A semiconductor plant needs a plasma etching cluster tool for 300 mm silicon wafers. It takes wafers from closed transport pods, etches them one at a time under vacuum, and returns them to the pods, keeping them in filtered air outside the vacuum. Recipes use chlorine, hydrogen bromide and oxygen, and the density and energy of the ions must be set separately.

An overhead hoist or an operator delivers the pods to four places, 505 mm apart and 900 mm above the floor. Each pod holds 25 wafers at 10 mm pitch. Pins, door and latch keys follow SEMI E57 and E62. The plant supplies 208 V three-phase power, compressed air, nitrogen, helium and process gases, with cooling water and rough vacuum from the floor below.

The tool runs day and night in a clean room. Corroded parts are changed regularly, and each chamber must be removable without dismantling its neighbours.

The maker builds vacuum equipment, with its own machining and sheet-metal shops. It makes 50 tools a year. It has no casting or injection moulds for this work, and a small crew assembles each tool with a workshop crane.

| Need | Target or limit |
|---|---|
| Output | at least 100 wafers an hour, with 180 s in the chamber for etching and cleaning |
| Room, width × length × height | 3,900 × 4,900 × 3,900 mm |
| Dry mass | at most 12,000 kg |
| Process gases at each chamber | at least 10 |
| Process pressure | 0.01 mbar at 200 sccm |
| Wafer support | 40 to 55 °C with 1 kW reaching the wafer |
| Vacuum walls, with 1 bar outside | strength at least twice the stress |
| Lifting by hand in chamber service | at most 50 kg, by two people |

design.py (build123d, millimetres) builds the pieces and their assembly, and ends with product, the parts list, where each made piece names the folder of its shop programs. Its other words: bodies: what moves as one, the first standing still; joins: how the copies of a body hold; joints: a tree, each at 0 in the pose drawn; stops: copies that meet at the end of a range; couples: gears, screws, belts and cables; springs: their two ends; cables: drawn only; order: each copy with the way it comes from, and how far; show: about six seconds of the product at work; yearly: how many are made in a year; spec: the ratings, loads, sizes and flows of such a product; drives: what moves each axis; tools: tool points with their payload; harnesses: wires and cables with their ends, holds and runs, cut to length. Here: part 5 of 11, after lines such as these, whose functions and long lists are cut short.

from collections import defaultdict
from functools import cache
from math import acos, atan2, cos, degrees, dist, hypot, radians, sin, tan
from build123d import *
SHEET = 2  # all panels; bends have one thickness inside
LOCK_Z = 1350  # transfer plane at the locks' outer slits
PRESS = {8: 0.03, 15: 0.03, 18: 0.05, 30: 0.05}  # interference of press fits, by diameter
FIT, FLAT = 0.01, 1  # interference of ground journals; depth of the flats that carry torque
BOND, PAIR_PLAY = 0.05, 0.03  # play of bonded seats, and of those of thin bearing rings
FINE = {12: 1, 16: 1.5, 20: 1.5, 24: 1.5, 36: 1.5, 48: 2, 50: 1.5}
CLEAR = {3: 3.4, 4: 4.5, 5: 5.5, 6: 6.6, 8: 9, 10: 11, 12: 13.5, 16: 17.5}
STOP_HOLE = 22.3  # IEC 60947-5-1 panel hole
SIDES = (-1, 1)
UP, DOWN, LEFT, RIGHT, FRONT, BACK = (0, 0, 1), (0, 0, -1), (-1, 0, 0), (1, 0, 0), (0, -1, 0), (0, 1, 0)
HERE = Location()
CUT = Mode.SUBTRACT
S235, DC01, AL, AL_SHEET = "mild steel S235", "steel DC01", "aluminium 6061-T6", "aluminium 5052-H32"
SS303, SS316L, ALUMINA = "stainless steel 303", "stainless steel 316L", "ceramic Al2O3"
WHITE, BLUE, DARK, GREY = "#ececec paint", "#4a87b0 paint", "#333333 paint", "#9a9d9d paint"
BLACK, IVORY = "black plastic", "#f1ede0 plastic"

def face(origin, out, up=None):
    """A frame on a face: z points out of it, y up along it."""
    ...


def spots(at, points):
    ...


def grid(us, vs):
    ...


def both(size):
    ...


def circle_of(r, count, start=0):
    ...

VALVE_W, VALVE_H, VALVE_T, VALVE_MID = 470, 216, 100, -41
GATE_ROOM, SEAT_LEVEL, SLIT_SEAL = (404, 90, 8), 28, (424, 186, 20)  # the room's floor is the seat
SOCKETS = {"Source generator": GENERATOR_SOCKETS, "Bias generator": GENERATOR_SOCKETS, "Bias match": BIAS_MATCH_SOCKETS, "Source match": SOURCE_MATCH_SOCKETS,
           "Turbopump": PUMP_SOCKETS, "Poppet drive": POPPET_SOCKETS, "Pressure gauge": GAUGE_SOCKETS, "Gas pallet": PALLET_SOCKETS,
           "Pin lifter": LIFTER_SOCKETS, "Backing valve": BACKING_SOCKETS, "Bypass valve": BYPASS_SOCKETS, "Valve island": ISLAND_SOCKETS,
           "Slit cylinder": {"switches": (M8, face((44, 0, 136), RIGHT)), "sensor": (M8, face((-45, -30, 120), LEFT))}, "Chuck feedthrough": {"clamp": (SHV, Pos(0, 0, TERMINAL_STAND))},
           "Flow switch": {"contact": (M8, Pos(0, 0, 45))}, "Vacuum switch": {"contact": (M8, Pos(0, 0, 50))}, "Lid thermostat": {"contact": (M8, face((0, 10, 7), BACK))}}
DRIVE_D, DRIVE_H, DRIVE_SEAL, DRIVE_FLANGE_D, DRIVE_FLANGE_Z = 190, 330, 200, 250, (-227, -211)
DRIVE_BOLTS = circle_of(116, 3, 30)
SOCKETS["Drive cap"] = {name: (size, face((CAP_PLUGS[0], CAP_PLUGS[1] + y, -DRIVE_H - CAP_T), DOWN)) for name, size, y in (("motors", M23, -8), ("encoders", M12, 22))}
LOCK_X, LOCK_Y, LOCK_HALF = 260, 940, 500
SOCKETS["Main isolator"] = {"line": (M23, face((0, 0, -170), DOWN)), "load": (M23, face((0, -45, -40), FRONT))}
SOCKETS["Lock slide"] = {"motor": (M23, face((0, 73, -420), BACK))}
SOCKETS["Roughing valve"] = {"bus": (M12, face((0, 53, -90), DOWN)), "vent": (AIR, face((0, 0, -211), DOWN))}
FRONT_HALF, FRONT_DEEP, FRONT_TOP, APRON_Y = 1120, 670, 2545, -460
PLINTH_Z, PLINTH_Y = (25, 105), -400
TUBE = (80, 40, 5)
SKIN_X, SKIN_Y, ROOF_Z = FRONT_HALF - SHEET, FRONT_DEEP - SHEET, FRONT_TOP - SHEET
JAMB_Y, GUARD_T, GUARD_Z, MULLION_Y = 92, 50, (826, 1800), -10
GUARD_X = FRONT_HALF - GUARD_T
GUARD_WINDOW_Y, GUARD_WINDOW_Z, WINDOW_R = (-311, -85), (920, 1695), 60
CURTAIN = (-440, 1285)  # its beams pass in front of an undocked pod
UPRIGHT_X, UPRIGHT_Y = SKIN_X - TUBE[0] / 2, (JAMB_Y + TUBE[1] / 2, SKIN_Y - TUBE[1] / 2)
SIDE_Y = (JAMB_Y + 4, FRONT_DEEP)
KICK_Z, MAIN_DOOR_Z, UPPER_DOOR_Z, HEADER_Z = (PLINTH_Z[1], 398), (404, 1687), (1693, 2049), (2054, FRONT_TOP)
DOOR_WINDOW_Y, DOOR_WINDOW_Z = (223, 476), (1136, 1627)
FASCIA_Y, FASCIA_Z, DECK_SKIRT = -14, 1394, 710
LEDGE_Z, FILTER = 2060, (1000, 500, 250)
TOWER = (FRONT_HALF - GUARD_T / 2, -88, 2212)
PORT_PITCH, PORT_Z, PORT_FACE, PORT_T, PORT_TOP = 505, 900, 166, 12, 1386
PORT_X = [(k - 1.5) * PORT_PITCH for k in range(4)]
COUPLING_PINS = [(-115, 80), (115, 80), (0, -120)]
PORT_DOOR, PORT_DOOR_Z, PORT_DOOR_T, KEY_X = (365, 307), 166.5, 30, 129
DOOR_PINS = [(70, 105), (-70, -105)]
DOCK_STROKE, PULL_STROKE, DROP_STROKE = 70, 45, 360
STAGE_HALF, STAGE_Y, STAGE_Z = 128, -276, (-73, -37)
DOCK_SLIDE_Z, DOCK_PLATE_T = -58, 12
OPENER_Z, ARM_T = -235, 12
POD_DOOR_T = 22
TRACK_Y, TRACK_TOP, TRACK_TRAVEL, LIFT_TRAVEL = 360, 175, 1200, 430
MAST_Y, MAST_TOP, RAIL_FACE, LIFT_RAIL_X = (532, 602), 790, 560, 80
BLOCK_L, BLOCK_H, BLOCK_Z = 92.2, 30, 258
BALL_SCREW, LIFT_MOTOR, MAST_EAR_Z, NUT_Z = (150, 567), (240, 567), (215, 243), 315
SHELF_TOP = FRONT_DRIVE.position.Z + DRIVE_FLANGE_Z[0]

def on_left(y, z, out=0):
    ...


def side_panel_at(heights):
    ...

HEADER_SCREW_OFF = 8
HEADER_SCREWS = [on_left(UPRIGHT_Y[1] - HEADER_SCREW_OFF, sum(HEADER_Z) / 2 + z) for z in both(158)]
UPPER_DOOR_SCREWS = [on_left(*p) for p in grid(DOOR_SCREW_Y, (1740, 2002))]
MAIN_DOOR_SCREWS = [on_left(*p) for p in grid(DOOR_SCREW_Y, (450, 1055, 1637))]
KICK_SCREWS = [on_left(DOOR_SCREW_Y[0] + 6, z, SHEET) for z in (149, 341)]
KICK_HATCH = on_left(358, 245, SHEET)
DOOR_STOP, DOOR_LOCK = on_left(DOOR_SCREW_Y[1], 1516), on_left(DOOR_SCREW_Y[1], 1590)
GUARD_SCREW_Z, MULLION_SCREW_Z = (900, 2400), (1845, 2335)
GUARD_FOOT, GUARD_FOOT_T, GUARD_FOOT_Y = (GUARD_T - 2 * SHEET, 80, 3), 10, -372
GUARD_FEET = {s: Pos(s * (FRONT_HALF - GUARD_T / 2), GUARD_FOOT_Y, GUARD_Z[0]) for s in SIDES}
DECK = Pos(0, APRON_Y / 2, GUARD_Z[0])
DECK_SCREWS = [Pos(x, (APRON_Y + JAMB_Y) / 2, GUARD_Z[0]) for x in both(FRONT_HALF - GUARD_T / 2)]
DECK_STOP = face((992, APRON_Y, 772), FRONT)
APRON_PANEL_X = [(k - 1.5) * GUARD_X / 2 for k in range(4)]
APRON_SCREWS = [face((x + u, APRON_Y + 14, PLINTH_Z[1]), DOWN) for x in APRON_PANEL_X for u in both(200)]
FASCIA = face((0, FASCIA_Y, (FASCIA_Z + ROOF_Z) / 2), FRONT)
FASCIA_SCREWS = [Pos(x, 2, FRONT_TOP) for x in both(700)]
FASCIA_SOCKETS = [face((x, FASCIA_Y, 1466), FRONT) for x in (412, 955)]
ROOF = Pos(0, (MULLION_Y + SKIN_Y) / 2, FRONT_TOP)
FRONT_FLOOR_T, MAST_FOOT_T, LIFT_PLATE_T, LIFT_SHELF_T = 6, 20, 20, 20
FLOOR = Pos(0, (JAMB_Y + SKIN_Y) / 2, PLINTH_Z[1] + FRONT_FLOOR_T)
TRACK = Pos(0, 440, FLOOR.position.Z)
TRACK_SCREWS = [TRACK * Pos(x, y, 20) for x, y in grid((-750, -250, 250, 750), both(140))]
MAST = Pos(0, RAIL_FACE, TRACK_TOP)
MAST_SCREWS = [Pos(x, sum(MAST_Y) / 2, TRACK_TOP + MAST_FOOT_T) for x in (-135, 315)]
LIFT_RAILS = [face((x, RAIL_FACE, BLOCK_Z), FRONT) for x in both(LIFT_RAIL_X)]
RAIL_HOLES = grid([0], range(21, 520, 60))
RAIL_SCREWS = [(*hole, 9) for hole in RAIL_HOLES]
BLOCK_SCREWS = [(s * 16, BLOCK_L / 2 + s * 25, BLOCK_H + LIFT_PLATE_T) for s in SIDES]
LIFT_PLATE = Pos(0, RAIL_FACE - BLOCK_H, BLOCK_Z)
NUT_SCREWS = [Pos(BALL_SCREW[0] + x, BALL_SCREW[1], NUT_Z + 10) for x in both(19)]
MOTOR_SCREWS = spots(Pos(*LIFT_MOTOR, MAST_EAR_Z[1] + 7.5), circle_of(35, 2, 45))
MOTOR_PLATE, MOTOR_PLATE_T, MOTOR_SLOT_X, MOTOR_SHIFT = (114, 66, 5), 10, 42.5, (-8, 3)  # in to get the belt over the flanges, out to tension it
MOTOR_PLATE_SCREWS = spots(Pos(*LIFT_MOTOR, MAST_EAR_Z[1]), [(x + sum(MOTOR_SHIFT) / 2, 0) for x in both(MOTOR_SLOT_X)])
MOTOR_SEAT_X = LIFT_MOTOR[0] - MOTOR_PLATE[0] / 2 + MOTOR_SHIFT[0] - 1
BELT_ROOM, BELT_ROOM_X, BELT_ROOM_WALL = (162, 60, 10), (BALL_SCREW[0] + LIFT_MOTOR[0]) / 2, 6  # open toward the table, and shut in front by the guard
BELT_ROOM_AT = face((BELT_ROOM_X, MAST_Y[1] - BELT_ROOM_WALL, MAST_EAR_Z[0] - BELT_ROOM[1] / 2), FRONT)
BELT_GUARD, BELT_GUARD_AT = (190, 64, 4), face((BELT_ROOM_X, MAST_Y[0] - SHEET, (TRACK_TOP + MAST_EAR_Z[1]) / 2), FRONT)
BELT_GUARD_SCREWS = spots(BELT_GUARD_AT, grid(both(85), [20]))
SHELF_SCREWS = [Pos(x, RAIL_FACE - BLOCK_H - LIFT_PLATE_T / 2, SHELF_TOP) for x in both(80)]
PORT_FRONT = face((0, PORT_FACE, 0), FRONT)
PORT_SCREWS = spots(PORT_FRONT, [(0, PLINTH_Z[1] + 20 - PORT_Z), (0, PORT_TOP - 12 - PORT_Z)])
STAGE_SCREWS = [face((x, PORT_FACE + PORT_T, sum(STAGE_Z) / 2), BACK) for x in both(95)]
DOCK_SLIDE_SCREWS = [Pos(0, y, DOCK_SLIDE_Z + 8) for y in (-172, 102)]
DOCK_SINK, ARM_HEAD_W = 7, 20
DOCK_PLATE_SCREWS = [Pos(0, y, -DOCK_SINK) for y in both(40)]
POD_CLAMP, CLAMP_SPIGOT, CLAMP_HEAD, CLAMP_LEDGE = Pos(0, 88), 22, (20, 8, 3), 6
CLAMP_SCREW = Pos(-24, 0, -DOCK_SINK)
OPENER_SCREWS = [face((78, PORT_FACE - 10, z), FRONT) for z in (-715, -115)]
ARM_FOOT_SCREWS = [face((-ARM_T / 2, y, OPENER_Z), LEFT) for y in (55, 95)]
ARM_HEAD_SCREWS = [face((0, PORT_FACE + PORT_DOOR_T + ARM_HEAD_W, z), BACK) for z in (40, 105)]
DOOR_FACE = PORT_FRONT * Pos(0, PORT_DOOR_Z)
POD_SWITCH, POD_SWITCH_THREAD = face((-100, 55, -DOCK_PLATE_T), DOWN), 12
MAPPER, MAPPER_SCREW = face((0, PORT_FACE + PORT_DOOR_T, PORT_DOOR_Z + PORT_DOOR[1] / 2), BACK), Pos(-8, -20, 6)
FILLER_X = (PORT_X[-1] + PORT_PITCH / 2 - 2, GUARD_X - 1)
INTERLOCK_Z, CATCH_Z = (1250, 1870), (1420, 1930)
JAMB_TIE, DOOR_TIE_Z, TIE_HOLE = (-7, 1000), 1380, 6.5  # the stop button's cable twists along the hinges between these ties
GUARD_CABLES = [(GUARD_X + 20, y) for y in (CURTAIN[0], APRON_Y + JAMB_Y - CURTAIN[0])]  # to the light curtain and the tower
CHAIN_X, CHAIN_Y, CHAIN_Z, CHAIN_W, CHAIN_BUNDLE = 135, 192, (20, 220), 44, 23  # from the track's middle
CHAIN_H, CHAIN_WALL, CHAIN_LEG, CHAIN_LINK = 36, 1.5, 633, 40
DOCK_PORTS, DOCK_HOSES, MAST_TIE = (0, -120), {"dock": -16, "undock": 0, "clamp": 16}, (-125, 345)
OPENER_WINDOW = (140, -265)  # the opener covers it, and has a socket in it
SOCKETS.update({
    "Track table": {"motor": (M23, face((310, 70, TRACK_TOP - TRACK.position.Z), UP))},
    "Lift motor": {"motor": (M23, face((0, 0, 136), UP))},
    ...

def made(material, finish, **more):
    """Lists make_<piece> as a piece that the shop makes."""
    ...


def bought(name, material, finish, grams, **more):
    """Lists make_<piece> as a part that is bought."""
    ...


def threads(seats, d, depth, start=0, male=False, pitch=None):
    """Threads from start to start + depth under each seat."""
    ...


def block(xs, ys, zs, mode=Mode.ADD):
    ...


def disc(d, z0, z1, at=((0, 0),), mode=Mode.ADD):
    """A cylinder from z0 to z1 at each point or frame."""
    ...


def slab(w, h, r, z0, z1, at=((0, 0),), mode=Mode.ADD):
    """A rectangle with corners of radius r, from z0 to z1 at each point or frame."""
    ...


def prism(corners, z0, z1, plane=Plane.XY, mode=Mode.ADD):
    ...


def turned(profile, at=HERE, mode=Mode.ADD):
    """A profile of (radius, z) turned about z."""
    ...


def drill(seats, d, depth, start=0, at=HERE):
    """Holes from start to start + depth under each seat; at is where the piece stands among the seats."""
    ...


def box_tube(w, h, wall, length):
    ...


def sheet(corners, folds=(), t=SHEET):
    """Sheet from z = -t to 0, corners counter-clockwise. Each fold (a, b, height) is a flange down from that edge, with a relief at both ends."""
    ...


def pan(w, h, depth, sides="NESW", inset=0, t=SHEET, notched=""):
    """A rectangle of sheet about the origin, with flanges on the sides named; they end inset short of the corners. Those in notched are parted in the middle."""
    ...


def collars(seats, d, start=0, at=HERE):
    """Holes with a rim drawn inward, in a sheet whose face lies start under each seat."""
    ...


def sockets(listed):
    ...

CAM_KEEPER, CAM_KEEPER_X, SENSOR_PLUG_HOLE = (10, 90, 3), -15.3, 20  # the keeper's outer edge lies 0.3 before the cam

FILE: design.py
@made(S235, WHITE)
def make_upright():
    with BuildPart() as p:
        box_tube(*TUBE, ROOF_Z - PLINTH_Z[1])
        drill([face((u, TUBE[1] / 2, z - PLINTH_Z[1]), BACK) for u, z in grid(both(TOWER[0] - UPRIGHT_X), GUARD_SCREW_Z)], CLEAR[5], TUBE[1])
        drill([face((s * TUBE[0] / 2, -HEADER_SCREW_OFF, seat.position.Z - PLINTH_Z[1]), (s, 0, 0)) for s in SIDES for seat in HEADER_SCREWS], 6, TUBE[2])
        slab(*CAM_KEEPER, -TUBE[2], 0, [face((CAM_KEEPER_X, -TUBE[1] / 2, DOOR_LOCK.position.Z - PLINTH_Z[1]), FRONT)], CUT)  # keeper of the door's cam
        drill([face((JAMB_TIE[0] + u, TUBE[1] / 2, JAMB_TIE[1] - PLINTH_Z[1]), BACK) for u in both(TIE_HOLE)], TIE_HOLE, TUBE[2])
        sensors = [face((-TUBE[0] / 2, 0, z - PLINTH_Z[1]), LEFT) for z in INTERLOCK_Z + CATCH_Z]
        drill(sensors, 12, TUBE[2])
        drill(sensors, SENSOR_PLUG_HOLE, TUBE[2] + 1, TUBE[0] - TUBE[2] - 1)
    return p.part

@made(S235, WHITE)
def make_port_beam():
    with BuildPart() as p:
        box_tube(*TUBE, 2 * GUARD_X - 4)
        drill([face((-TUBE[0] / 2, 0, x + GUARD_X - 2), LEFT) for x in PORT_X], 6, TUBE[2])
    return p.part


@made(S235, WHITE)
def make_head_beam():
    with BuildPart() as p:
        box_tube(*TUBE, 2 * UPRIGHT_X - TUBE[0])
    return p.part


FLOOR_GAP, FLOOR_R, FLOOR_SLOT, FLOOR_SLOTS = 2, 5, (150, 10, 5), grid(range(-900, 901, 180), range(-230, -129, 25))


@made(S235, WHITE)
def make_front_floor():
    with BuildPart() as p:  # clean air leaves through it
        slab(2 * UPRIGHT_X - TUBE[0] - 2 * FLOOR_GAP, SKIN_Y - JAMB_Y, FLOOR_R, -FRONT_FLOOR_T, 0)
        slab(*FLOOR_SLOT, -FRONT_FLOOR_T, 0, FLOOR_SLOTS, CUT)
        drill(TRACK_SCREWS, 8, FRONT_FLOOR_T, 20, FLOOR)
    return p.part


FILTER_PLACES = grid(both(FILTER[0] / 2 + 10), [0])
LEDGE_FOLD, FILTER_OPENING = 50, (FILTER[0] - 40, FILTER[1] - 40, 5)


@made(DC01, WHITE)
def make_filter_ledge():
    """It reaches round the uprights to the skins, and so parts the intake room from the clean one."""
    inner, middle = UPRIGHT_X - TUBE[0] / 2, (PORT_T + SKIN_Y) / 2
    half = [(x, y - middle) for x, y in ((GUARD_X - 1, PORT_T), (GUARD_X - 1, JAMB_Y), (inner, JAMB_Y), (inner, JAMB_Y + TUBE[1]), (SKIN_X, JAMB_Y + TUBE[1]),
                                         (SKIN_X, SKIN_Y - TUBE[1]), (inner, SKIN_Y - TUBE[1]), (inner, SKIN_Y))]
    corners = half + [(-x, y) for x, y in half[::-1]]
    with BuildPart() as p:
        sheet(corners, [(corners[k - 1], corners[k], LEDGE_FOLD) for k in (0, len(half))])
        slab(*FILTER_OPENING, -SHEET, 0, FILTER_PLACES, CUT)
    return p.part


@bought("low fan filter unit 1000 x 500, PTFE U16, 750 m3/h, 208 V 130 W", "aluminium", "aluminium", 19000)
def make_fan_filter():
    with BuildPart() as p:
        slab(*FILTER[:2], 3, 0, 70)
        slab(FILTER[0] - 20, FILTER[1] - 20, 3, 70, FILTER[2])
        slab(FILTER[0] - 40, FILTER[1] - 40, 3, 0, 5, mode=CUT)
        turned([(50, 150), (116, 150), (116, FILTER[2]), (50, FILTER[2])], mode=CUT)
        sockets(SOCKETS["Fan filter"])
    return p.part


ROOF_SLOT, ROOF_SLOT_Y = (360, 20, 10), range(-180, 181, 40)


@made(DC01, WHITE)
def make_front_roof():
    front, back, jamb = (y - ROOF.position.Y for y in (MULLION_Y, SKIN_Y, JAMB_Y))
    half = [(GUARD_X - 1, front), (GUARD_X - 1, jamb), (SKIN_X, jamb), (SKIN_X, back)]
    with BuildPart() as p:
        sheet(half + [(-x, y) for x, y in half[::-1]])
        slab(*ROOF_SLOT, -SHEET, 0, [(x, y) for x, _ in FILTER_PLACES for y in ROOF_SLOT_Y], CUT)
        drill(FASCIA_SCREWS, CLEAR[5], SHEET, at=ROOF)
    return p.part


REAR_SLOT, REAR_SLOTS, FAN_GLAND_HOLE, FAN_GLAND_AT = (130, 30, 15), [(200, 35), (930, 275)], 20.5, (FILTER_PLACES[1][0], 2345)
FAN_GLANDS = [face((s * FAN_GLAND_AT[0], FRONT_DEEP, PLINTH_Z[1] + FAN_GLAND_AT[1]), BACK) for s in SIDES]


@made(DC01, WHITE)
def make_rear_panel():
    with BuildPart() as p:
        block((0, SKIN_X), (0, ROOF_Z - PLINTH_Z[1]), both(SHEET / 2))
        slab(*SLIT_SEAL, *both(SHEET / 2), [(LOCK_X, LOCK_Z + VALVE_MID - PLINTH_Z[1])], CUT)
        slab(*REAR_SLOT, *both(SHEET / 2), REAR_SLOTS, CUT)  # cables pass these at a slant
        disc(FAN_GLAND_HOLE, *both(SHEET / 2), [FAN_GLAND_AT], CUT)
    return p.part


# ---- Front end: skin

def side_sheet(heights, sides=""):
    pan(SIDE_Y[1] - SIDE_Y[0], heights[1] - heights[0], 18, sides, 50)


@made(DC01, BLUE)
def make_header_panel():
    with BuildPart() as p:
        side_sheet(HEADER_Z)
        drill(HEADER_SCREWS, CLEAR[6], SHEET, at=side_panel_at(HEADER_Z))
    return p.part


@made(DC01, WHITE)
def make_right_panel():
    with BuildPart() as p:
        side_sheet((KICK_Z[0] + 1, UPPER_DOOR_Z[1]), "NS")
    return p.part


KICK_OPENING, KICK_OPENING_AT, KICK_HATCH_SIZE = (370, 210, 10), KICK_HATCH * Pos(-20, 0), (465, 258, 4)


@made(DC01, WHITE)
def make_kick_panel():
    at = side_panel_at(KICK_Z)
    with BuildPart() as p:
        side_sheet(KICK_Z, "N")
        slab(*KICK_OPENING, -2 * SHEET, -SHEET, [at.inverse() * KICK_OPENING_AT], CUT)
        collars(KICK_SCREWS, 5, SHEET, at)
    return p.part


@made(DC01, WHITE)
def make_kick_hatch():
    with BuildPart() as p:
        slab(*KICK_HATCH_SIZE, -SHEET, 0)
        drill(KICK_SCREWS, CLEAR[5], SHEET, at=KICK_HATCH)
    return p.part


@bought("captive panel screw M5 x 8, knurled head 22", "stainless steel", "#707070 paint", 18, threads=threads([HERE], 5, 8, male=True))
def make_panel_screw():
    with BuildPart() as p:
        turned([(0, -8), (2.5, -8), (2.5, 0), (11, 0), (11, 5, 2), (0, 5)])
        block(both(11), both(0.8), (3, 5), CUT)
    return p.part


@bought("captive pan screw M5 x 8, smooth head 22 with hexagon socket", "stainless steel", "#707070 paint", 9, threads=threads([HERE], 5, 8, male=True))
def make_hatch_screw():
    """The hatch is a fixed guard: it comes off only with a key."""
    with BuildPart() as p:
        turned([(0, -8), (2.5, -8), (2.5, 0), (11, 0), (11, 1), (6, 4), (0, 4)])
        prism(circle_of(2.3, 6), 1, 4, mode=CUT)
    return p.part


def leaf_outline(ys, zs, grow=0):
    """The windows' outline about its middle: round at the upper front and lower rear corners."""
    u, v = (ys[1] - ys[0]) / 2 + grow, (zs[1] - zs[0]) / 2 + grow
    return [(-u, -v, 8 + grow), (u, -v, WINDOW_R + grow), (u, v, 8 + grow), (-u, v, WINDOW_R + grow)]


DOOR_WINDOW = face((-FRONT_HALF, sum(DOOR_WINDOW_Y) / 2, sum(DOOR_WINDOW_Z) / 2), RIGHT)


@made(DC01, WHITE)
def make_upper_door():
    with BuildPart() as p:
        side_sheet(UPPER_DOOR_Z, "NS")
        drill(UPPER_DOOR_SCREWS, CLEAR[5], SHEET, at=side_panel_at(UPPER_DOOR_Z))
    return p.part


@made(DC01, WHITE)
def make_main_door():
    at = side_panel_at(MAIN_DOOR_Z)
    with BuildPart() as p:
        side_sheet(MAIN_DOOR_Z, "NS")
        prism(leaf_outline(DOOR_WINDOW_Y, DOOR_WINDOW_Z), 0, SHEET, Plane(at.inverse() * DOOR_WINDOW), CUT)
        drill(MAIN_DOOR_SCREWS, CLEAR[5], SHEET, at=at)
        drill([DOOR_STOP], STOP_HOLE, SHEET, at=at)
        drill([DOOR_LOCK], 19, SHEET, at=at)
    return p.part


DOOR_LINER_W, DOOR_LINER_T, DOOR_LINER_R, DOOR_LINER_Y, DOOR_LINER_INSET = 470, 4, 10, 373.5, 25
TIE_LUG, LINER_HOLE = (60, 30), 28


def door_liner_at(heights):
    return on_left(DOOR_LINER_Y, sum(heights) / 2, -SHEET)


def door_liner(heights, screws):
    at, x, y = door_liner_at(heights), DOOR_LINER_W / 2, (heights[1] - heights[0]) / 2 - DOOR_LINER_INSET
    lugs = [DOOR_TIE_Z - at.position.Z] if heights == MAIN_DOOR_Z else []
    with BuildPart() as p:
        sheet([(*corner, DOOR_LINER_R) for corner in ((-x, -y), (x, -y), (x, y), (-x, y))], [((x, v - TIE_LUG[0] / 2), (x, v + TIE_LUG[0] / 2), TIE_LUG[1]) for v in lugs], DOOR_LINER_T)
        drill(screws, 5, DOOR_LINER_T, SHEET, at)
        for v in lugs:
            drill([face((x, v, 1.5 * TIE_HOLE - TIE_LUG[1]), RIGHT)], TIE_HOLE, DOOR_LINER_T)
            drill([DOOR_STOP, DOOR_LOCK], LINER_HOLE, DOOR_LINER_T, SHEET, at)
    return p.part


@made(AL_SHEET, WHITE)
def make_upper_door_liner():
    return door_liner(UPPER_DOOR_Z, UPPER_DOOR_SCREWS)


@made(AL_SHEET, WHITE)
def make_main_door_liner():
    return door_liner(MAIN_DOOR_Z, MAIN_DOOR_SCREWS)


@bought("screw-in magnetic door catch M12 x 1 x 25, neodymium, 35 N, with locking patch", "steel and magnet", "nickel", 20, threads=threads([HERE], 12, 25, male=True, pitch=FINE[12]))
def make_door_catch():
    with BuildPart() as p:  # draws a door onto its jamb and its sensor
        disc(12, -25, 0)
        prism(circle_of(3.5, 6), -25, -19, mode=CUT)
    return p.part


CAM_LOCK = "clip-in quarter-turn lock for a 19 hole, square 8"


@bought(CAM_LOCK, "zinc", "chrome", 45)
def make_door_lock():
    with BuildPart() as p:
        turned([(6.05, -20), (9.5, -20), (9.5, 0), (13, 0), (12, 4), (6.05, 4)])
    return p.part


CAM_SEAT, CAM_T = -22, 3
CAM_SCREW = face((0, 0, CAM_SEAT - CAM_T), DOWN)


@bought(CAM_LOCK, "zinc", "chrome", 20, threads=threads([CAM_SCREW], 5, 12, 0.2))
def make_door_lock_barrel():
    with BuildPart() as p:
        disc(12, CAM_SEAT, 4)
        slab(8, 8, 1, CAM_SEAT - CAM_T + 0.2, CAM_SEAT)
        block(both(0.8), both(4), (-4, 4), CUT)
        drill([CAM_SCREW], 5, 12, 0.2)
    return p.part


CAM_L, CAM_W, CAM_SQUARE = 64, 18, 8.2


@made(S235, "zinc steel")
def make_door_cam():
    with BuildPart() as p:
        slab(CAM_L, CAM_W, CAM_W / 2, CAM_SEAT - CAM_T, CAM_SEAT, [((CAM_W - CAM_L) / 2, 0)])
        slab(CAM_SQUARE, CAM_SQUARE, 1, CAM_SEAT - CAM_T, CAM_SEAT, mode=CUT)
    return p.part


GUARD_WINDOW = (sum(GUARD_WINDOW_Y) / 2, sum(GUARD_WINDOW_Z) / 2 - GUARD_Z[0])
CURTAIN_SLOT = (24, 810, 3)


def guard_skin(inner, mirrored):
    top, shoulder = FRONT_TOP - GUARD_Z[0], GUARD_Z[1] - GUARD_Z[0]
    corners = [(APRON_Y, 0), (JAMB_Y, 0), (JAMB_Y, top), (MULLION_Y, top), (MULLION_Y, shoulder), (APRON_Y, shoulder)]
    with BuildPart() as p:
        sheet(corners, [(corners[k], corners[(k + 1) % 6], GUARD_T - SHEET) for k in ((4,) if inner else (1, 2, 3, 5))])
        prism(leaf_outline(GUARD_WINDOW_Y, GUARD_WINDOW_Z), -SHEET, 0, Plane(Pos(*GUARD_WINDOW)), CUT)
        if inner:
            slab(*CURTAIN_SLOT, -SHEET, 0, [(CURTAIN[0], CURTAIN[1] - GUARD_Z[0])], CUT)
        else:
            collars([face((JAMB_Y, z - GUARD_Z[0], -GUARD_T / 2), RIGHT) for z in GUARD_SCREW_Z], 5)
        if mirrored:
            mirror(about=Plane.YZ, mode=Mode.REPLACE)
        elif not inner:
            drill([face((MULLION_Y, TOWER[2] - 80 - GUARD_Z[0], -GUARD_T / 2), LEFT)], 20, SHEET)  # for the tower's cable
            collars([face((MULLION_Y, z - GUARD_Z[0], -GUARD_T / 2), LEFT) for z in MULLION_SCREW_Z], 5)  # spare mounts, which screws blank off
    return p.part


@made(DC01, BLUE)
def make_left_guard():
    return guard_skin(False, True)


@made(DC01, BLUE)
def make_left_guard_back():
    return guard_skin(True, False)


@made(DC01, BLUE)
def make_right_guard():
    return guard_skin(False, False)


@made(DC01, BLUE)
def make_right_guard_back():
    return guard_skin(True, True)


@made(S235, BLUE)
def make_guard_foot():
    """Welded between the skins near the guard's tip; a screw from inside the apron draws it onto the deck."""
    with BuildPart() as p:
        slab(*GUARD_FOOT, 0, GUARD_FOOT_T)
        disc(8, 0, GUARD_FOOT_T, mode=CUT)
    return p.part


@made("PVC", BLACK)
def make_guard_lining():
    with BuildPart() as p:
        prism(leaf_outline(GUARD_WINDOW_Y, GUARD_WINDOW_Z, 12), *both(GUARD_T / 2 - SHEET))
        prism(leaf_outline(GUARD_WINDOW_Y, GUARD_WINDOW_Z), *both(GUARD_T / 2), mode=CUT)
    return p.part


@made("acrylic", "clear")
def make_guard_pane():
    with BuildPart() as p:
        prism(leaf_outline(GUARD_WINDOW_Y, GUARD_WINDOW_Z, -BOND), *both(3))
    return p.part


@bought("clip-in light curtain bar, 30 mm resolution, 750 high, type 4, 24 V, with its lead", "aluminium", BLACK, 950)
def make_light_curtain():
    with BuildPart() as p:
        slab(*CURTAIN_SLOT, -34, 0)
        slab(14, 750, 3, -1, 0, mode=CUT)
    return p.part


BRACKET_TUBE, BRACKET_L = (GUARD_T, 120, 4), (68, 130)


@made(S235, BLUE)
def make_tower_bracket():
    (short, long), half = BRACKET_L, BRACKET_TUBE[1] / 2
    with BuildPart() as p:
        box_tube(*BRACKET_TUBE, long)
        prism([(-half, short), (half, long), (-half, long)], *both(GUARD_T), Plane.YZ, CUT)
        drill([face((0, half, MULLION_Y - TOWER[1]), BACK)], 20, BRACKET_TUBE[2])
    return p.part


@bought("signal tower 52 mm, four smoked segments, M20 stud, LED 24 V, CAN, with its lead", "plastic", "#404040 plastic", 400, threads=threads([HERE], 20, 12, male=True, pitch=1.5))
def make_signal_tower():
    with BuildPart() as p:
        turned([(0, -12), (10, -12), (10, 0), (24, 0), (24, 78), (26, 78), (26, 302, 5), (0, 302)])
        for z in range(118, 240, 40):  # the seams between its segments
            turned([(25, z), (26, z), (26, z + 2), (25, z + 2)], mode=CUT)
    return p.part


APRON_SIDE_H = GUARD_Z[0] - SHEET - PLINTH_Z[1]


@made(DC01, WHITE)
def make_apron_side():
    with BuildPart() as p:
        pan(JAMB_Y - APRON_Y, APRON_SIDE_H, GUARD_T)
        collars([face((0, APRON_SIDE_H / 2, -GUARD_T / 2), BACK)], 5)
        drill([face((y - (APRON_Y + JAMB_Y) / 2, APRON_SIDE_H / 2, x - FRONT_HALF), BACK) for x, y in GUARD_CABLES], 20, SHEET)
        drill([face((u, APRON_SIDE_H / 2, -GUARD_T / 2), BACK) for u in both((APRON_Y + JAMB_Y) / 2 - GUARD_FOOT_Y)], CLEAR[8], SHEET)
    return p.part


APRON_PLATE_SIZE, APRON_PLATE_HOLE, APRON_PLATE_HOLE_AT = (385, 667, 4), 10, (168, 294)


@made(DC01, WHITE)
def make_apron_plate():
    with BuildPart() as p:
        slab(*APRON_PLATE_SIZE, -SHEET, 0)
        disc(APRON_PLATE_HOLE, -SHEET, 0, [APRON_PLATE_HOLE_AT], CUT)
    return p.part


SILL_ANGLE, SILL_BACK = (25, 3), 16


@made(S235, WHITE)
def make_apron_sill():
    leg, t = SILL_ANGLE
    with BuildPart() as p:
        prism([(SILL_BACK - y, z) for y, z in ((leg, 0), (0, 0), (0, leg), (t, leg), (t, t), (leg, t))], *both(GUARD_X + 30), Plane.YZ)
        disc(5, 0, t, [(s.position.X, 0) for s in APRON_SCREWS], CUT)
    return p.part


def apron_panel_at(x):
    return face((x, APRON_Y, (PLINTH_Z[1] + DECK_SKIRT - 5) / 2), FRONT)


APRON_FOLD, APRON_NOTCH = 24, 30


@made(DC01, WHITE)
def make_apron_panel():
    x, y = GUARD_X / 4 - 2, (DECK_SKIRT - 5 - PLINTH_Z[1]) / 2
    edges = [((-x, -y), (x, -y)), ((x, APRON_NOTCH - y), (x, y)), ((x, y), (-x, y)), ((-x, y), (-x, APRON_NOTCH - y))]
    with BuildPart() as p:
        sheet([(-x, -y), (x, -y), (x, y), (-x, y)], [(*edge, APRON_FOLD) for edge in edges])
        drill(APRON_SCREWS[:2], CLEAR[5], SHEET, at=apron_panel_at(APRON_PANEL_X[0]))
    return p.part


DOCK_HOSE_HOLE = 50


@made(DC01, WHITE)
def make_port_deck():
    x, y = FRONT_HALF, -APRON_Y / 2
    with BuildPart() as p:
        sheet([(-x, -y), (x, -y), (x, y), (-x, y)], [((-GUARD_X - 3, -y), (GUARD_X + 3, -y), GUARD_Z[0] - DECK_SKIRT)])
        drill(DECK_SCREWS, CLEAR[5], SHEET, at=DECK)
        drill(GUARD_FEET.values(), CLEAR[8], SHEET, at=DECK)
        drill([DECK_STOP], STOP_HOLE, SHEET, at=DECK)
        drill([Pos(s * GUARD_CABLES[0][0], CURTAIN[0], GUARD_Z[0]) for s in SIDES], 20, SHEET, at=DECK)
        drill([Pos(x, DOCK_PORTS[1] - PORT_FACE, GUARD_Z[0]) for x in PORT_X], DOCK_HOSE_HOLE, SHEET, at=DECK)  # for the docks' hoses
    return p.part


@made(DC01, "#dedede paint")
def make_fascia():
    with BuildPart() as p:
        pan(2 * GUARD_X - 2, ROOF_Z - FASCIA_Z, PORT_T - FASCIA_Y, notched="NS")
        collars(FASCIA_SCREWS, 5, SHEET, FASCIA)
        drill(FASCIA_SOCKETS, STOP_HOLE, SHEET, at=FASCIA)
    return p.part


@bought("clip-in service socket with cap, for a 22.3 hole", "plastic", GREY, 25)
def make_service_socket():
    with BuildPart() as p:
        turned([(0, -20), (STOP_HOLE / 2, -20), (STOP_HOLE / 2, 0), (17, 0), (16, 5), (11, 5), (11, 3), (0, 3)])
    return p.part


# ---- Load ports

PORT_GAP, PORT_OPENING, ARM_SLOT = 6, (PORT_DOOR[0] + 4, PORT_DOOR[1] + 4, 12), (ARM_T + 6, DROP_STROKE + 110, 6)
LAMP_RECESS, LAMP_RECESS_DEEP, LAMP_RECESS_Z, PORT_SENSORS = (285, 26, 6), 4, 412, [(0, 362)] + grid(both(215), [350])


@made(AL, "#dedede paint")
def make_port_plate():
    with BuildPart() as p:
        block(both((PORT_PITCH - PORT_GAP) / 2), (PORT_FACE, PORT_FACE + PORT_T), (PLINTH_Z[1] + 1 - PORT_Z, PORT_TOP - PORT_Z))
        slab(*PORT_OPENING, -PORT_T, 0, [DOOR_FACE], CUT)
        slab(*LAMP_RECESS, -LAMP_RECESS_DEEP, 0, [PORT_FRONT * Pos(0, LAMP_RECESS_Z)], CUT)  # for the status lamps
        drill(spots(PORT_FRONT, PORT_SENSORS), 12, PORT_T)
        drill([PORT_FRONT * Pos(*OPENER_WINDOW)], 20, PORT_T)
        slab(*ARM_SLOT, -PORT_T, 0, [PORT_FRONT * Pos(0, OPENER_Z - DROP_STROKE / 2)], CUT)
        drill(PORT_SCREWS, CLEAR[6], PORT_T)
        drill(STAGE_SCREWS, CLEAR[8], PORT_T)
        drill(OPENER_SCREWS, 6, PORT_T, 10)
    return p.part


@bought("clip-in load port sensor bar 24 V: three slanted eyes for pod presence, and a beam down behind the opening for wafers that stand out", "PC-ABS", BLACK, 260)
def make_sensor_bar():
    with BuildPart() as p:
        block(both(236), (PORT_FACE + PORT_T, PORT_FACE + PORT_T + 16), (342, 372))
        disc(12, -PORT_T, 0, spots(PORT_FRONT, PORT_SENSORS))
        sockets(SOCKETS["Sensor bar"])
    return p.part


@made(DC01, WHITE)
def make_port_filler():
    with BuildPart() as p:
        slab(FILLER_X[1] - FILLER_X[0], PORT_TOP - PLINTH_Z[1], 2, 0, SHEET)
    return p.part


STAGE_R, DOCK_SLIDE_POCKET, DOCK_SLIDE_POCKET_AT = 12, (84, 304, 8), (0, -35)


@made(AL, "#8c9190 paint")
def make_port_stage():
    with BuildPart() as p:
        prism([(-STAGE_HALF, STAGE_Y, STAGE_R), (STAGE_HALF, STAGE_Y, STAGE_R), (STAGE_HALF, PORT_FACE), (-STAGE_HALF, PORT_FACE)], *STAGE_Z)
        slab(*DOCK_SLIDE_POCKET, DOCK_SLIDE_Z, STAGE_Z[1], [DOCK_SLIDE_POCKET_AT], CUT)
        disc(DOCK_HOSE_HOLE, *STAGE_Z, [DOCK_PORTS], CUT)
        drill(DOCK_SLIDE_SCREWS, 5, 15, 8)
        drill(STAGE_SCREWS, 8, 24, PORT_T)
    return p.part


DOCK_SLIDE = "guided air cylinder slide table, bore 16, stroke 70, with reed switches, and an air way and a signal lead to its table"


@bought(DOCK_SLIDE, "aluminium", "aluminium", 950)
def make_dock_slide():
    with BuildPart() as p:
        block(both(32), (-182, 112), (DOCK_SLIDE_Z, DOCK_SLIDE_Z + 8))
        block(both(32), (-160, 90), (DOCK_SLIDE_Z, STAGE_Z[1]))
        sockets(SOCKETS["Dock slide"])
        drill(DOCK_SLIDE_SCREWS, CLEAR[5], 8)
    return p.part


@bought(DOCK_SLIDE, "aluminium", "aluminium", 420, threads=threads(DOCK_PLATE_SCREWS, 5, 14, 5))
def make_dock_slide_table():
    with BuildPart() as p:
        block(both(32), both(70), (STAGE_Z[1] + 0.05, -DOCK_PLATE_T))
        sockets(SOCKETS["Dock slide table"])
        drill(DOCK_PLATE_SCREWS, 5, 14, 5)
    return p.part


SWING_CLAMP = "flat air vane actuator 90 degrees, spring return, with T-head"


@bought(SWING_CLAMP, "aluminium", "aluminium", 130, threads=threads([CLAMP_SCREW], 5, 14, DOCK_PLATE_T - DOCK_SINK))
def make_pod_clamp():
    with BuildPart() as p:
        slab(64, 30, 4, -DOCK_PLATE_T - 22, -DOCK_PLATE_T)
        disc(CLAMP_SPIGOT - BOND, -DOCK_PLATE_T, 0)
        disc(CLAMP_HEAD[1] + 0.1, -30, 0, mode=CUT)
        sockets(SOCKETS["Pod clamp"])
        drill([CLAMP_SCREW], 5, 14, DOCK_PLATE_T - DOCK_SINK)
    return p.part


@bought(SWING_CLAMP, "stainless steel", "stainless", 20)
def make_pod_clamp_head():
    """A quarter turn brings it over the ledge in the pod's base, and holds the pod on its pins."""
    with BuildPart() as p:
        disc(CLAMP_HEAD[1], -29.9, CLAMP_LEDGE + 0.2)
        slab(CLAMP_HEAD[0], CLAMP_HEAD[1] + 1, CLAMP_HEAD[2], CLAMP_LEDGE + 0.2, CLAMP_LEDGE + 4)
    return p.part


DOCK_PLATE_HALF = [(45, -140, 20), (132, 30, 20), (132, 105, 12)]
COUPLING_SHANK, COUPLING_SHANK_L, COUPLING_D, COUPLING_H, COUPLING_CONE = 8, 10, 12, 13, 4.5


@made(AL, "#8c9190 paint")
def make_dock_plate():
    with BuildPart() as p:  # load port
        prism(DOCK_PLATE_HALF + [(-x, y, r) for x, y, r in DOCK_PLATE_HALF[::-1]], -DOCK_PLATE_T, 0)
        disc(COUPLING_SHANK, -DOCK_PLATE_T, 0, COUPLING_PINS, CUT)
        drill([POD_CLAMP], CLAMP_SPIGOT, DOCK_PLATE_T)
        drill([POD_SWITCH], POD_SWITCH_THREAD, DOCK_PLATE_T)
        drill(DOCK_PLATE_SCREWS + [POD_CLAMP * CLAMP_SCREW], CLEAR[5], DOCK_PLATE_T - DOCK_SINK)
        drill(DOCK_PLATE_SCREWS + [POD_CLAMP * CLAMP_SCREW], 10, DOCK_SINK, -DOCK_SINK)
    return p.part


POD_SWITCH_LEAD = face((0, -8, 12), FRONT)


@bought("plunger placement switch M12 with swivel head and its lead, 24 V", "stainless steel", "stainless", 22, threads=threads([HERE], POD_SWITCH_THREAD, 11, male=True))
def make_pod_switch():
    """Only a pod that sits on its three pins presses the plunger home."""
    with BuildPart() as p:
        slab(16, 16, 4, 0, 18)
        disc(POD_SWITCH_THREAD, -11, 0)
        disc(5, -DOCK_PLATE_T - 2, 0)
    return p.part


@made(SS303, "stainless")
def make_coupling_pin():
    shank, head, foot = (COUPLING_SHANK + PRESS[COUPLING_SHANK]) / 2, COUPLING_D / 2, -COUPLING_SHANK_L
    with BuildPart() as p:  # SEMI E57
        turned([(0, foot), (COUPLING_SHANK / 2 - 0.4, foot), (shank, foot + 1), (shank, 0), (head, 0), (head, COUPLING_H - COUPLING_CONE, 5), (head - COUPLING_CONE, COUPLING_H, 2), (0, COUPLING_H)])
    return p.part


KEY_POCKET_D, KEY_POCKET_DEEP, KEY_HOLE, DOOR_PIN = 44, 12, 20, (9, 11)
KEY_SEATS = [face((x, PORT_FACE + PORT_DOOR_T - KEY_POCKET_DEEP, PORT_DOOR_Z), BACK) for x in both(KEY_X)]
KEY_EAR_T = 4
KEY_SCREW = Pos(0, 30, KEY_POCKET_DEEP + KEY_EAR_T)  # it sets the key's angle


@made(AL, "aluminium")
def make_port_door():
    pin, tip = DOOR_PIN[0] / 2, DOOR_PIN[1]
    with BuildPart() as p:  # port door
        slab(*PORT_DOOR, 10, -PORT_DOOR_T, 0, [DOOR_FACE])
        for seat in spots(DOOR_FACE, DOOR_PINS):
            turned([(0, 0), (pin, 0), (pin, tip - 1), (pin - 1, tip), (0, tip)], seat)
        drill(KEY_SEATS, KEY_POCKET_D, KEY_POCKET_DEEP, -KEY_POCKET_DEEP)
        drill(KEY_SEATS, KEY_HOLE, PORT_DOOR_T - KEY_POCKET_DEEP)
        drill([seat * KEY_SCREW for seat in KEY_SEATS], 5, 16, KEY_EAR_T)
        drill(ARM_HEAD_SCREWS, 5, 16, 20)
        drill([MAPPER * MAPPER_SCREW], 5, 16, MAPPER_SCREW.position.Z)
    return p.part


@bought("reflective laser wafer mapping sensor, range 71 to 81, 24 V", "aluminium", BLACK, 70)
def make_slot_mapper():
    """It looks over the doors' top edge, and finds empty, doubled and crossed slots as they sink."""
    with BuildPart() as p:
        block(both(20), (-35, 18), (0, 14))
        block(both(20), (0, 18), (-14, 0))
        drill([MAPPER_SCREW], CLEAR[5], 6)
        drill([MAPPER_SCREW], 10, 8, -8)
        sockets(SOCKETS["Slot mapper"])
    return p.part


KEY_ACTUATOR = "air vane rotary actuator 90 degrees, spring return, with latch key, spigot 20 and mounting ear"


@bought(KEY_ACTUATOR, "aluminium", "aluminium", 110)
def make_key_actuator():
    spigot = (KEY_HOLE - BOND) / 2
    with BuildPart() as p:
        turned([(2.55, -16), (spigot, -16), (spigot, 0), (20, 0), (20, 26), (0, 26), (0, 20), (2.55, 20)])
        slab(16, 24, 4, -KEY_EAR_T, 0, [KEY_SCREW * Pos(0, -4)])
        drill([KEY_SCREW], CLEAR[5], KEY_EAR_T)
        sockets(SOCKETS["Key actuator"])
    return p.part


@bought(KEY_ACTUATOR, "stainless steel", "stainless", 10)
def make_latch_key():
    with BuildPart() as p:  # SEMI E62
        disc(5, -24, 19.9)
        slab(13, 4, 1, -28, -24)
    return p.part


OPENER = "two-axis door opener: locking rodless air cylinder 25 x 360 carrying a guided air cylinder 16 x 45, with two air ways and a signal lead to its table, and a block of five closed-centre valves and sensor inputs 24 V, CAN"


@bought(OPENER, "aluminium", "aluminium", 2600)
def make_opener_cylinder():
    with BuildPart() as p:
        block((55, 101), (PORT_FACE - 60, PORT_FACE), (-700, -130))
        block((55, 101), (PORT_FACE - 10, PORT_FACE), (-728, -102))
        block((101, 165), (PORT_FACE - 50, PORT_FACE), (-330, -200))
        sockets(SOCKETS["Opener cylinder"])
        drill(OPENER_SCREWS, CLEAR[6], 10)
    return p.part


@bought(OPENER, "aluminium", "aluminium", 1100)
def make_opener_carriage():
    with BuildPart() as p:
        block((40, 54.95), (PORT_FACE - 58, PORT_FACE - 4), (OPENER_Z - 50, OPENER_Z + 50))
        block((18, 40), (36, PORT_FACE - 4), (OPENER_Z - 25, OPENER_Z + 25))
    return p.part


@bought(OPENER, "steel", "stainless", 280, threads=threads(ARM_FOOT_SCREWS, 6, 10, ARM_T))
def make_opener_table():
    with BuildPart() as p:
        block((ARM_T / 2, 17.95), (40, 110), (OPENER_Z - 22, OPENER_Z + 22))
        sockets(SOCKETS["Opener table"])
        drill(ARM_FOOT_SCREWS, 6, 10, ARM_T)
    return p.part


ARM_W, ARM_TAPER_Z, ARM_TOP, ARM_TOE, ARM_FOOT_H = 40, (-100, -20), 120, 40, 50


@made(AL, "aluminium")
def make_door_arm():
    back, (low, high) = PORT_FACE + PORT_DOOR_T, (OPENER_Z + z for z in both(ARM_FOOT_H / 2))
    with BuildPart() as p:
        prism([(ARM_TOE, low), (back + ARM_W, low, 20), (back + ARM_W, ARM_TAPER_Z[0]), (back + ARM_HEAD_W, ARM_TAPER_Z[1]), (back + ARM_HEAD_W, ARM_TOP),
               (back, ARM_TOP), (back, high, 10), (ARM_TOE, high)], *both(ARM_T / 2), Plane.YZ)
        drill(ARM_FOOT_SCREWS, CLEAR[6], ARM_T)
        drill(ARM_HEAD_SCREWS, CLEAR[5], 20)
    return p.part


POD = "FOUP 300 mm, 25 slots, amber polycarbonate"


@bought(POD, "polycarbonate", "translucent #64280c plastic", 3300, prop=True)
def make_pod_shell():
    mouth = PORT_FACE - 1
    with BuildPart() as p:
        for wall, mode in ((0, Mode.ADD), (4, CUT)):
            half = [(100 - wall, wall - 190, 90), (182 - wall, -70, 90), (182 - wall, mouth)]
            prism(half + [(-x, *rest) for x, *rest in half[::-1]], 16 + wall, 316 - wall, mode=mode)
            if not wall:
                slab(390, 325, 16, 1, 30, [DOOR_FACE])
                for s in SIDES:
                    slab(40, 34, 12, 20, 312, [(s * 190, -72)])  # handles
        slab(PORT_DOOR[0] + 1, PORT_DOOR[1] + 1, 10, 0, POD_DOOR_T, [DOOR_FACE], CUT)
        slab(50, 100, 0, -2, 0, [(x, 20, 44 + 10 * k) for x in both(155) for k in range(25)])
        prism([(-70, -165, 30), (70, -165, 30), (160, -40, 30), (160, 125, 12), (-160, 125, 12), (-160, -40, 30)], 2, 16)  # FOUP base
        for x, y in COUPLING_PINS:
            prism([(-14.5, 0), (14.5, 0), (0, 14.5)], -30, 16, Plane(face((x, y, 0), (x, y, 0))), CUT)
        slab(CLAMP_HEAD[0] + 4, CLAMP_HEAD[1] + 5, 2, 0, CLAMP_LEDGE, [POD_CLAMP], CUT)  # its retaining feature
        disc(CLAMP_HEAD[0] + 8, CLAMP_LEDGE, 14, [POD_CLAMP], CUT)
        slab(100, 100, 10, 316, 331)
        slab(142, 142, 10, 331, 337)  # the hoist's flange
        disc(34, 325, 337, mode=CUT)
    return p.part


@bought(POD, "polycarbonate", "translucent #64280c plastic", 900, prop=True)
def make_pod_door():
    with BuildPart() as p:  # FOUP door
        slab(*PORT_DOOR, 10, 0, POD_DOOR_T)
        disc(9.1, 0, 13, DOOR_PINS, CUT)
        disc(18, 5.9, 14, grid(both(KEY_X), [0]), CUT)
        slab(14, 5.3, 1, 0, 6, grid(both(KEY_X), [0]), CUT)
    return p.part


# ---- Front robot's track and lift, and the aligner

TRACK_STAGE = "linear motor stage 420 N, travel 1200, 48 V, two size 20 rails, scale, buffers and energy chain"


def chain_clamp(foot, level):
    slab(30, CHAIN_W, 2, foot, level + 18, [(CHAIN_X, CHAIN_Y)])
    disc(CHAIN_BUNDLE, -15, 15, [face((CHAIN_X, CHAIN_Y, level), RIGHT)], CUT)


@bought(TRACK_STAGE, "aluminium and steel", "aluminium", 52000)
def make_track():
    with BuildPart() as p:
        block(both(800), both(165), (0, 20))
        block(both(770), both(40), (20, 28.2))
        for y in both(110):
            block(both(770), (y - 10, y + 10), (20, 37.5))
        block((CHAIN_X - 15, 800), (165, CHAIN_Y + CHAIN_W / 2), (0, 2))  # the chain lies on this
        chain_clamp(0, CHAIN_Z[0])
        drill(TRACK_SCREWS, CLEAR[8], 20, at=TRACK)
    return p.part


@bought(TRACK_STAGE, "aluminium and steel", "aluminium", 11000, threads=threads([TRACK.inverse() * s for s in MAST_SCREWS], 10, 14, 20))
def make_track_table():
    top = TRACK_TOP - TRACK.position.Z
    with BuildPart() as p:
        block((-165, 340), both(165), (top - 14, top))
        block(both(122), both(38), (28.7, top))
        slab(BLOCK_L, 44, 0, 24.6, top, grid(both(115), both(110)))
        for y in both(110):
            block(both(170), (y - 10.05, y + 10.05), (20, 37.55), CUT)
        block((CHAIN_X - 15, CHAIN_X + 15), (165, CHAIN_Y), (top - 14, top))
        chain_clamp(top - 14, CHAIN_Z[1])
        sockets(SOCKETS["Track table"])
        drill(MAST_SCREWS, 10, 14, 20, TRACK)
    return p.part

@bought(TRACK_STAGE, "plastic PA", "white plastic", 420)
def make_energy_chain():
    span = CHAIN_Z[1] - CHAIN_Z[0]
    with BuildPart() as p:
        for wall, mode in ((0, Mode.ADD), (CHAIN_WALL, CUT)):
            with BuildSketch(Plane.XZ.offset(-CHAIN_Y)), Locations((CHAIN_X + 15, sum(CHAIN_Z) / 2)):
                SlotCenterToCenter(2 * CHAIN_LEG, span + CHAIN_H - 2 * wall)
                SlotCenterToCenter(2 * CHAIN_LEG, span - CHAIN_H + 2 * wall, mode=CUT)
                Rectangle(2 * CHAIN_LEG, 2 * span, align=(Align.MAX, Align.CENTER), mode=CUT)
            extrude(amount=CHAIN_W / 2 - wall, both=True, mode=mode)
        block((CHAIN_X, CHAIN_X + 15 + TRACK_TRAVEL / 2), both(2 * CHAIN_Y), (sum(CHAIN_Z) / 2, 2 * CHAIN_Z[1]), CUT)
        slab(CHAIN_LINK - 12, CHAIN_W - 8, 0, 0, CHAIN_Z[0] + CHAIN_H, grid(range(CHAIN_X + CHAIN_LINK, CHAIN_X + CHAIN_LEG, CHAIN_LINK), [CHAIN_Y]), CUT)  # between its cross bars
    return p.part


MAST_HALF, MAST_FOOT_X, MAST_EAR_X, MAST_FILLET = 110, (-160, 335), 295, 10
MAST_LUG_X, MAST_LUG_H, MAST_TIE_HOLE = -140, 40, 20
SCREW_PASSAGE, SCREW_BEARING_SEAT, LIFT_MOTOR_PILOT = 26, (32, 20), 50


@made(AL, "aluminium")
def make_mast():
    own, (ear0, ear1), top = MAST.inverse(), (z - TRACK_TOP for z in MAST_EAR_Z), MAST_TOP - TRACK_TOP
    (front, back), (low, high) = (y - RAIL_FACE for y in MAST_Y), (MAST_TIE[1] + z for z in both(MAST_LUG_H / 2))
    (left, right), half, r = MAST_FOOT_X, MAST_HALF, MAST_FILLET
    with BuildPart() as p:
        prism([(left, 0), (right, 0), (right, MAST_FOOT_T), (MAST_EAR_X, MAST_FOOT_T, r), (MAST_EAR_X, ear1), (half, ear1, r), (half, top), (-half, top),
               (-half, high, r), (MAST_LUG_X, high), (MAST_LUG_X, low), (-half, low, r), (-half, MAST_FOOT_T, r), (left, MAST_FOOT_T)], -back, -front, Plane.XZ)
        drill([face((MAST_TIE[0], back, MAST_TIE[1]), BACK)], MAST_TIE_HOLE, back - front)  # for the cables' tie
        block(both(-MAST_LUG_X), (front, 0), (BLOCK_Z - TRACK_TOP, BLOCK_Z + BLOCK_L + LIFT_TRAVEL - TRACK_TOP), CUT)  # its ends stop the carriages
        drill([s for rail in LIFT_RAILS for s in spots(rail, RAIL_SCREWS)], 5, 14, 9, MAST)
        disc(SCREW_PASSAGE, ear0, ear1, [own * Pos(*BALL_SCREW, TRACK_TOP)], CUT)
        disc(SCREW_BEARING_SEAT[0] + BOND, ear1 - SCREW_BEARING_SEAT[1], ear1, [own * Pos(*BALL_SCREW, TRACK_TOP)], CUT)
        block((MOTOR_SEAT_X, MAST_EAR_X), (front, back), (ear1 - MOTOR_PLATE_T, ear1), CUT)
        disc(LIFT_MOTOR_PILOT, ear0, ear1, [own * Pos(*LIFT_MOTOR, TRACK_TOP)], CUT)
        drill(MOTOR_PLATE_SCREWS, 6, 14, MOTOR_PLATE_T, MAST)
        drill(MAST_SCREWS, CLEAR[10], MAST_FOOT_T, at=MAST)
        slab(*BELT_ROOM, 0, back - front, [own * BELT_ROOM_AT], CUT)
        drill(BELT_GUARD_SCREWS, 5, 12, SHEET, MAST)
    return p.part


@made(AL, "aluminium")
def make_motor_plate():
    """It slides on the mast to tension the lift belt, and two screws clamp it."""
    with BuildPart() as p:
        slab(*MOTOR_PLATE, -MOTOR_PLATE_T, 0)
        disc(LIFT_MOTOR_PILOT + BOND, -MOTOR_PLATE_T, 0, mode=CUT)
        slab(MOTOR_SHIFT[1] - MOTOR_SHIFT[0] + CLEAR[6], CLEAR[6], CLEAR[6] / 2, -MOTOR_PLATE_T, 0, grid(both(MOTOR_SLOT_X), [0]), CUT)
        drill(MOTOR_SCREWS, 5, MOTOR_PLATE_T, 7.5, Pos(*LIFT_MOTOR, MAST_EAR_Z[1]))
    return p.part


@made(DC01, GREY)
def make_belt_guard():
    """Keeps fingers from the lift belt, and its dust from the wafers."""
    with BuildPart() as p:
        slab(*BELT_GUARD, -SHEET, 0)
        drill(BELT_GUARD_SCREWS, CLEAR[5], SHEET, at=BELT_GUARD_AT)
    return p.part


LIFT_GUIDE = "clean-room profile rail 20 x 520 with long carriage, 21.2 kN"


@bought(LIFT_GUIDE, "steel", "stainless", 1150)
def make_lift_rail():
    with BuildPart() as p:
        block(both(10), (1, 521), (0, 17.5))
        for s in SIDES:
            block((s * 7.3, s * 10), (1, 521), (7, 12), CUT)
        disc(6, 0, 9, RAIL_HOLES, CUT)
        disc(9.5, 9, 17.5, RAIL_HOLES, CUT)
    return p.part


@bought(LIFT_GUIDE, "steel", "stainless", 390, threads=threads(spots(HERE, BLOCK_SCREWS), 5, 6, 20))
def make_lift_carriage():
    with BuildPart() as p:
        block(both(22), (0, BLOCK_L), (4.6, BLOCK_H))
        for half, heights in ((10.03, (0, 7.03)), (7.33, (7, 12)), (10.03, (11.97, 17.55))):
            block(both(half), (0, BLOCK_L), heights, CUT)
        drill(spots(HERE, BLOCK_SCREWS), 5, 6, 20)
    return p.part


LIFT_PLATE_LEFT, NUT_BOSS, NUT_PILOT = -105, (64, 60, 40), 28


@made(AL, "aluminium")
def make_lift_plate():
    boss, (_, deep, high) = [BALL_SCREW[0] + x for x in both(NUT_BOSS[0] / 2)], NUT_BOSS
    with BuildPart() as p:
        block((LIFT_PLATE_LEFT, boss[1]), (-LIFT_PLATE_T, 0), (0, SHELF_TOP - LIFT_SHELF_T - BLOCK_Z))
        block(boss, (0, deep), (NUT_Z - high - BLOCK_Z, NUT_Z - BLOCK_Z))
        drill([Pos(*BALL_SCREW, NUT_Z)], NUT_PILOT + BOND, high, at=LIFT_PLATE)
        drill(NUT_SCREWS, 5, 14, 10, LIFT_PLATE)
        drill([s for rail in LIFT_RAILS for s in spots(rail, BLOCK_SCREWS)], CLEAR[5], LIFT_PLATE_T, at=LIFT_PLATE)
        drill(SHELF_SCREWS, 8, 24, LIFT_SHELF_T, LIFT_PLATE)
    return p.part


LIFT_SHELF_HALF, LIFT_SHELF_R = 130, 120


@made(AL, "aluminium")
def make_lift_shelf():
    half, back = LIFT_SHELF_HALF, RAIL_FACE - BLOCK_H - TRACK_Y
    with BuildPart() as p:
        prism([(-half, -half, LIFT_SHELF_R), (half, -half, LIFT_SHELF_R), (half, back), (-half, back)], -LIFT_SHELF_T, 0)
        disc(DRIVE_D + 1, -LIFT_SHELF_T, 0, mode=CUT)
        disc(8, -LIFT_SHELF_T, 0, DRIVE_BOLTS, CUT)
        drill(SHELF_SCREWS, CLEAR[8], LIFT_SHELF_T, at=Pos(0, TRACK_Y, SHELF_TOP))
    return p.part


LIFT_SCREW = "clean-room ball screw 16 x 10 with nut, thread 540 long"
LIFT_PULLEY_D, LIFT_PULLEY_H, LIFT_PULLEY_Z, LIFT_PULLEY_FLANGE = 37.06, 18, 194, (42, 1)
LIFT_TEETH, LIFT_BELT_W = 24, 15


def pulley_seat(top):
    end = LIFT_PULLEY_Z - MAST_EAR_Z[1]
    disc(12 + FIT, end, top)
    block((6 - FLAT, 7), both(6), (end, end + LIFT_PULLEY_H), CUT)


@bought(LIFT_SCREW, "steel", "stainless", 880)
def make_ball_screw():
    with BuildPart() as p:
        disc(16, 0, 540)
        pulley_seat(0)
    return p.part
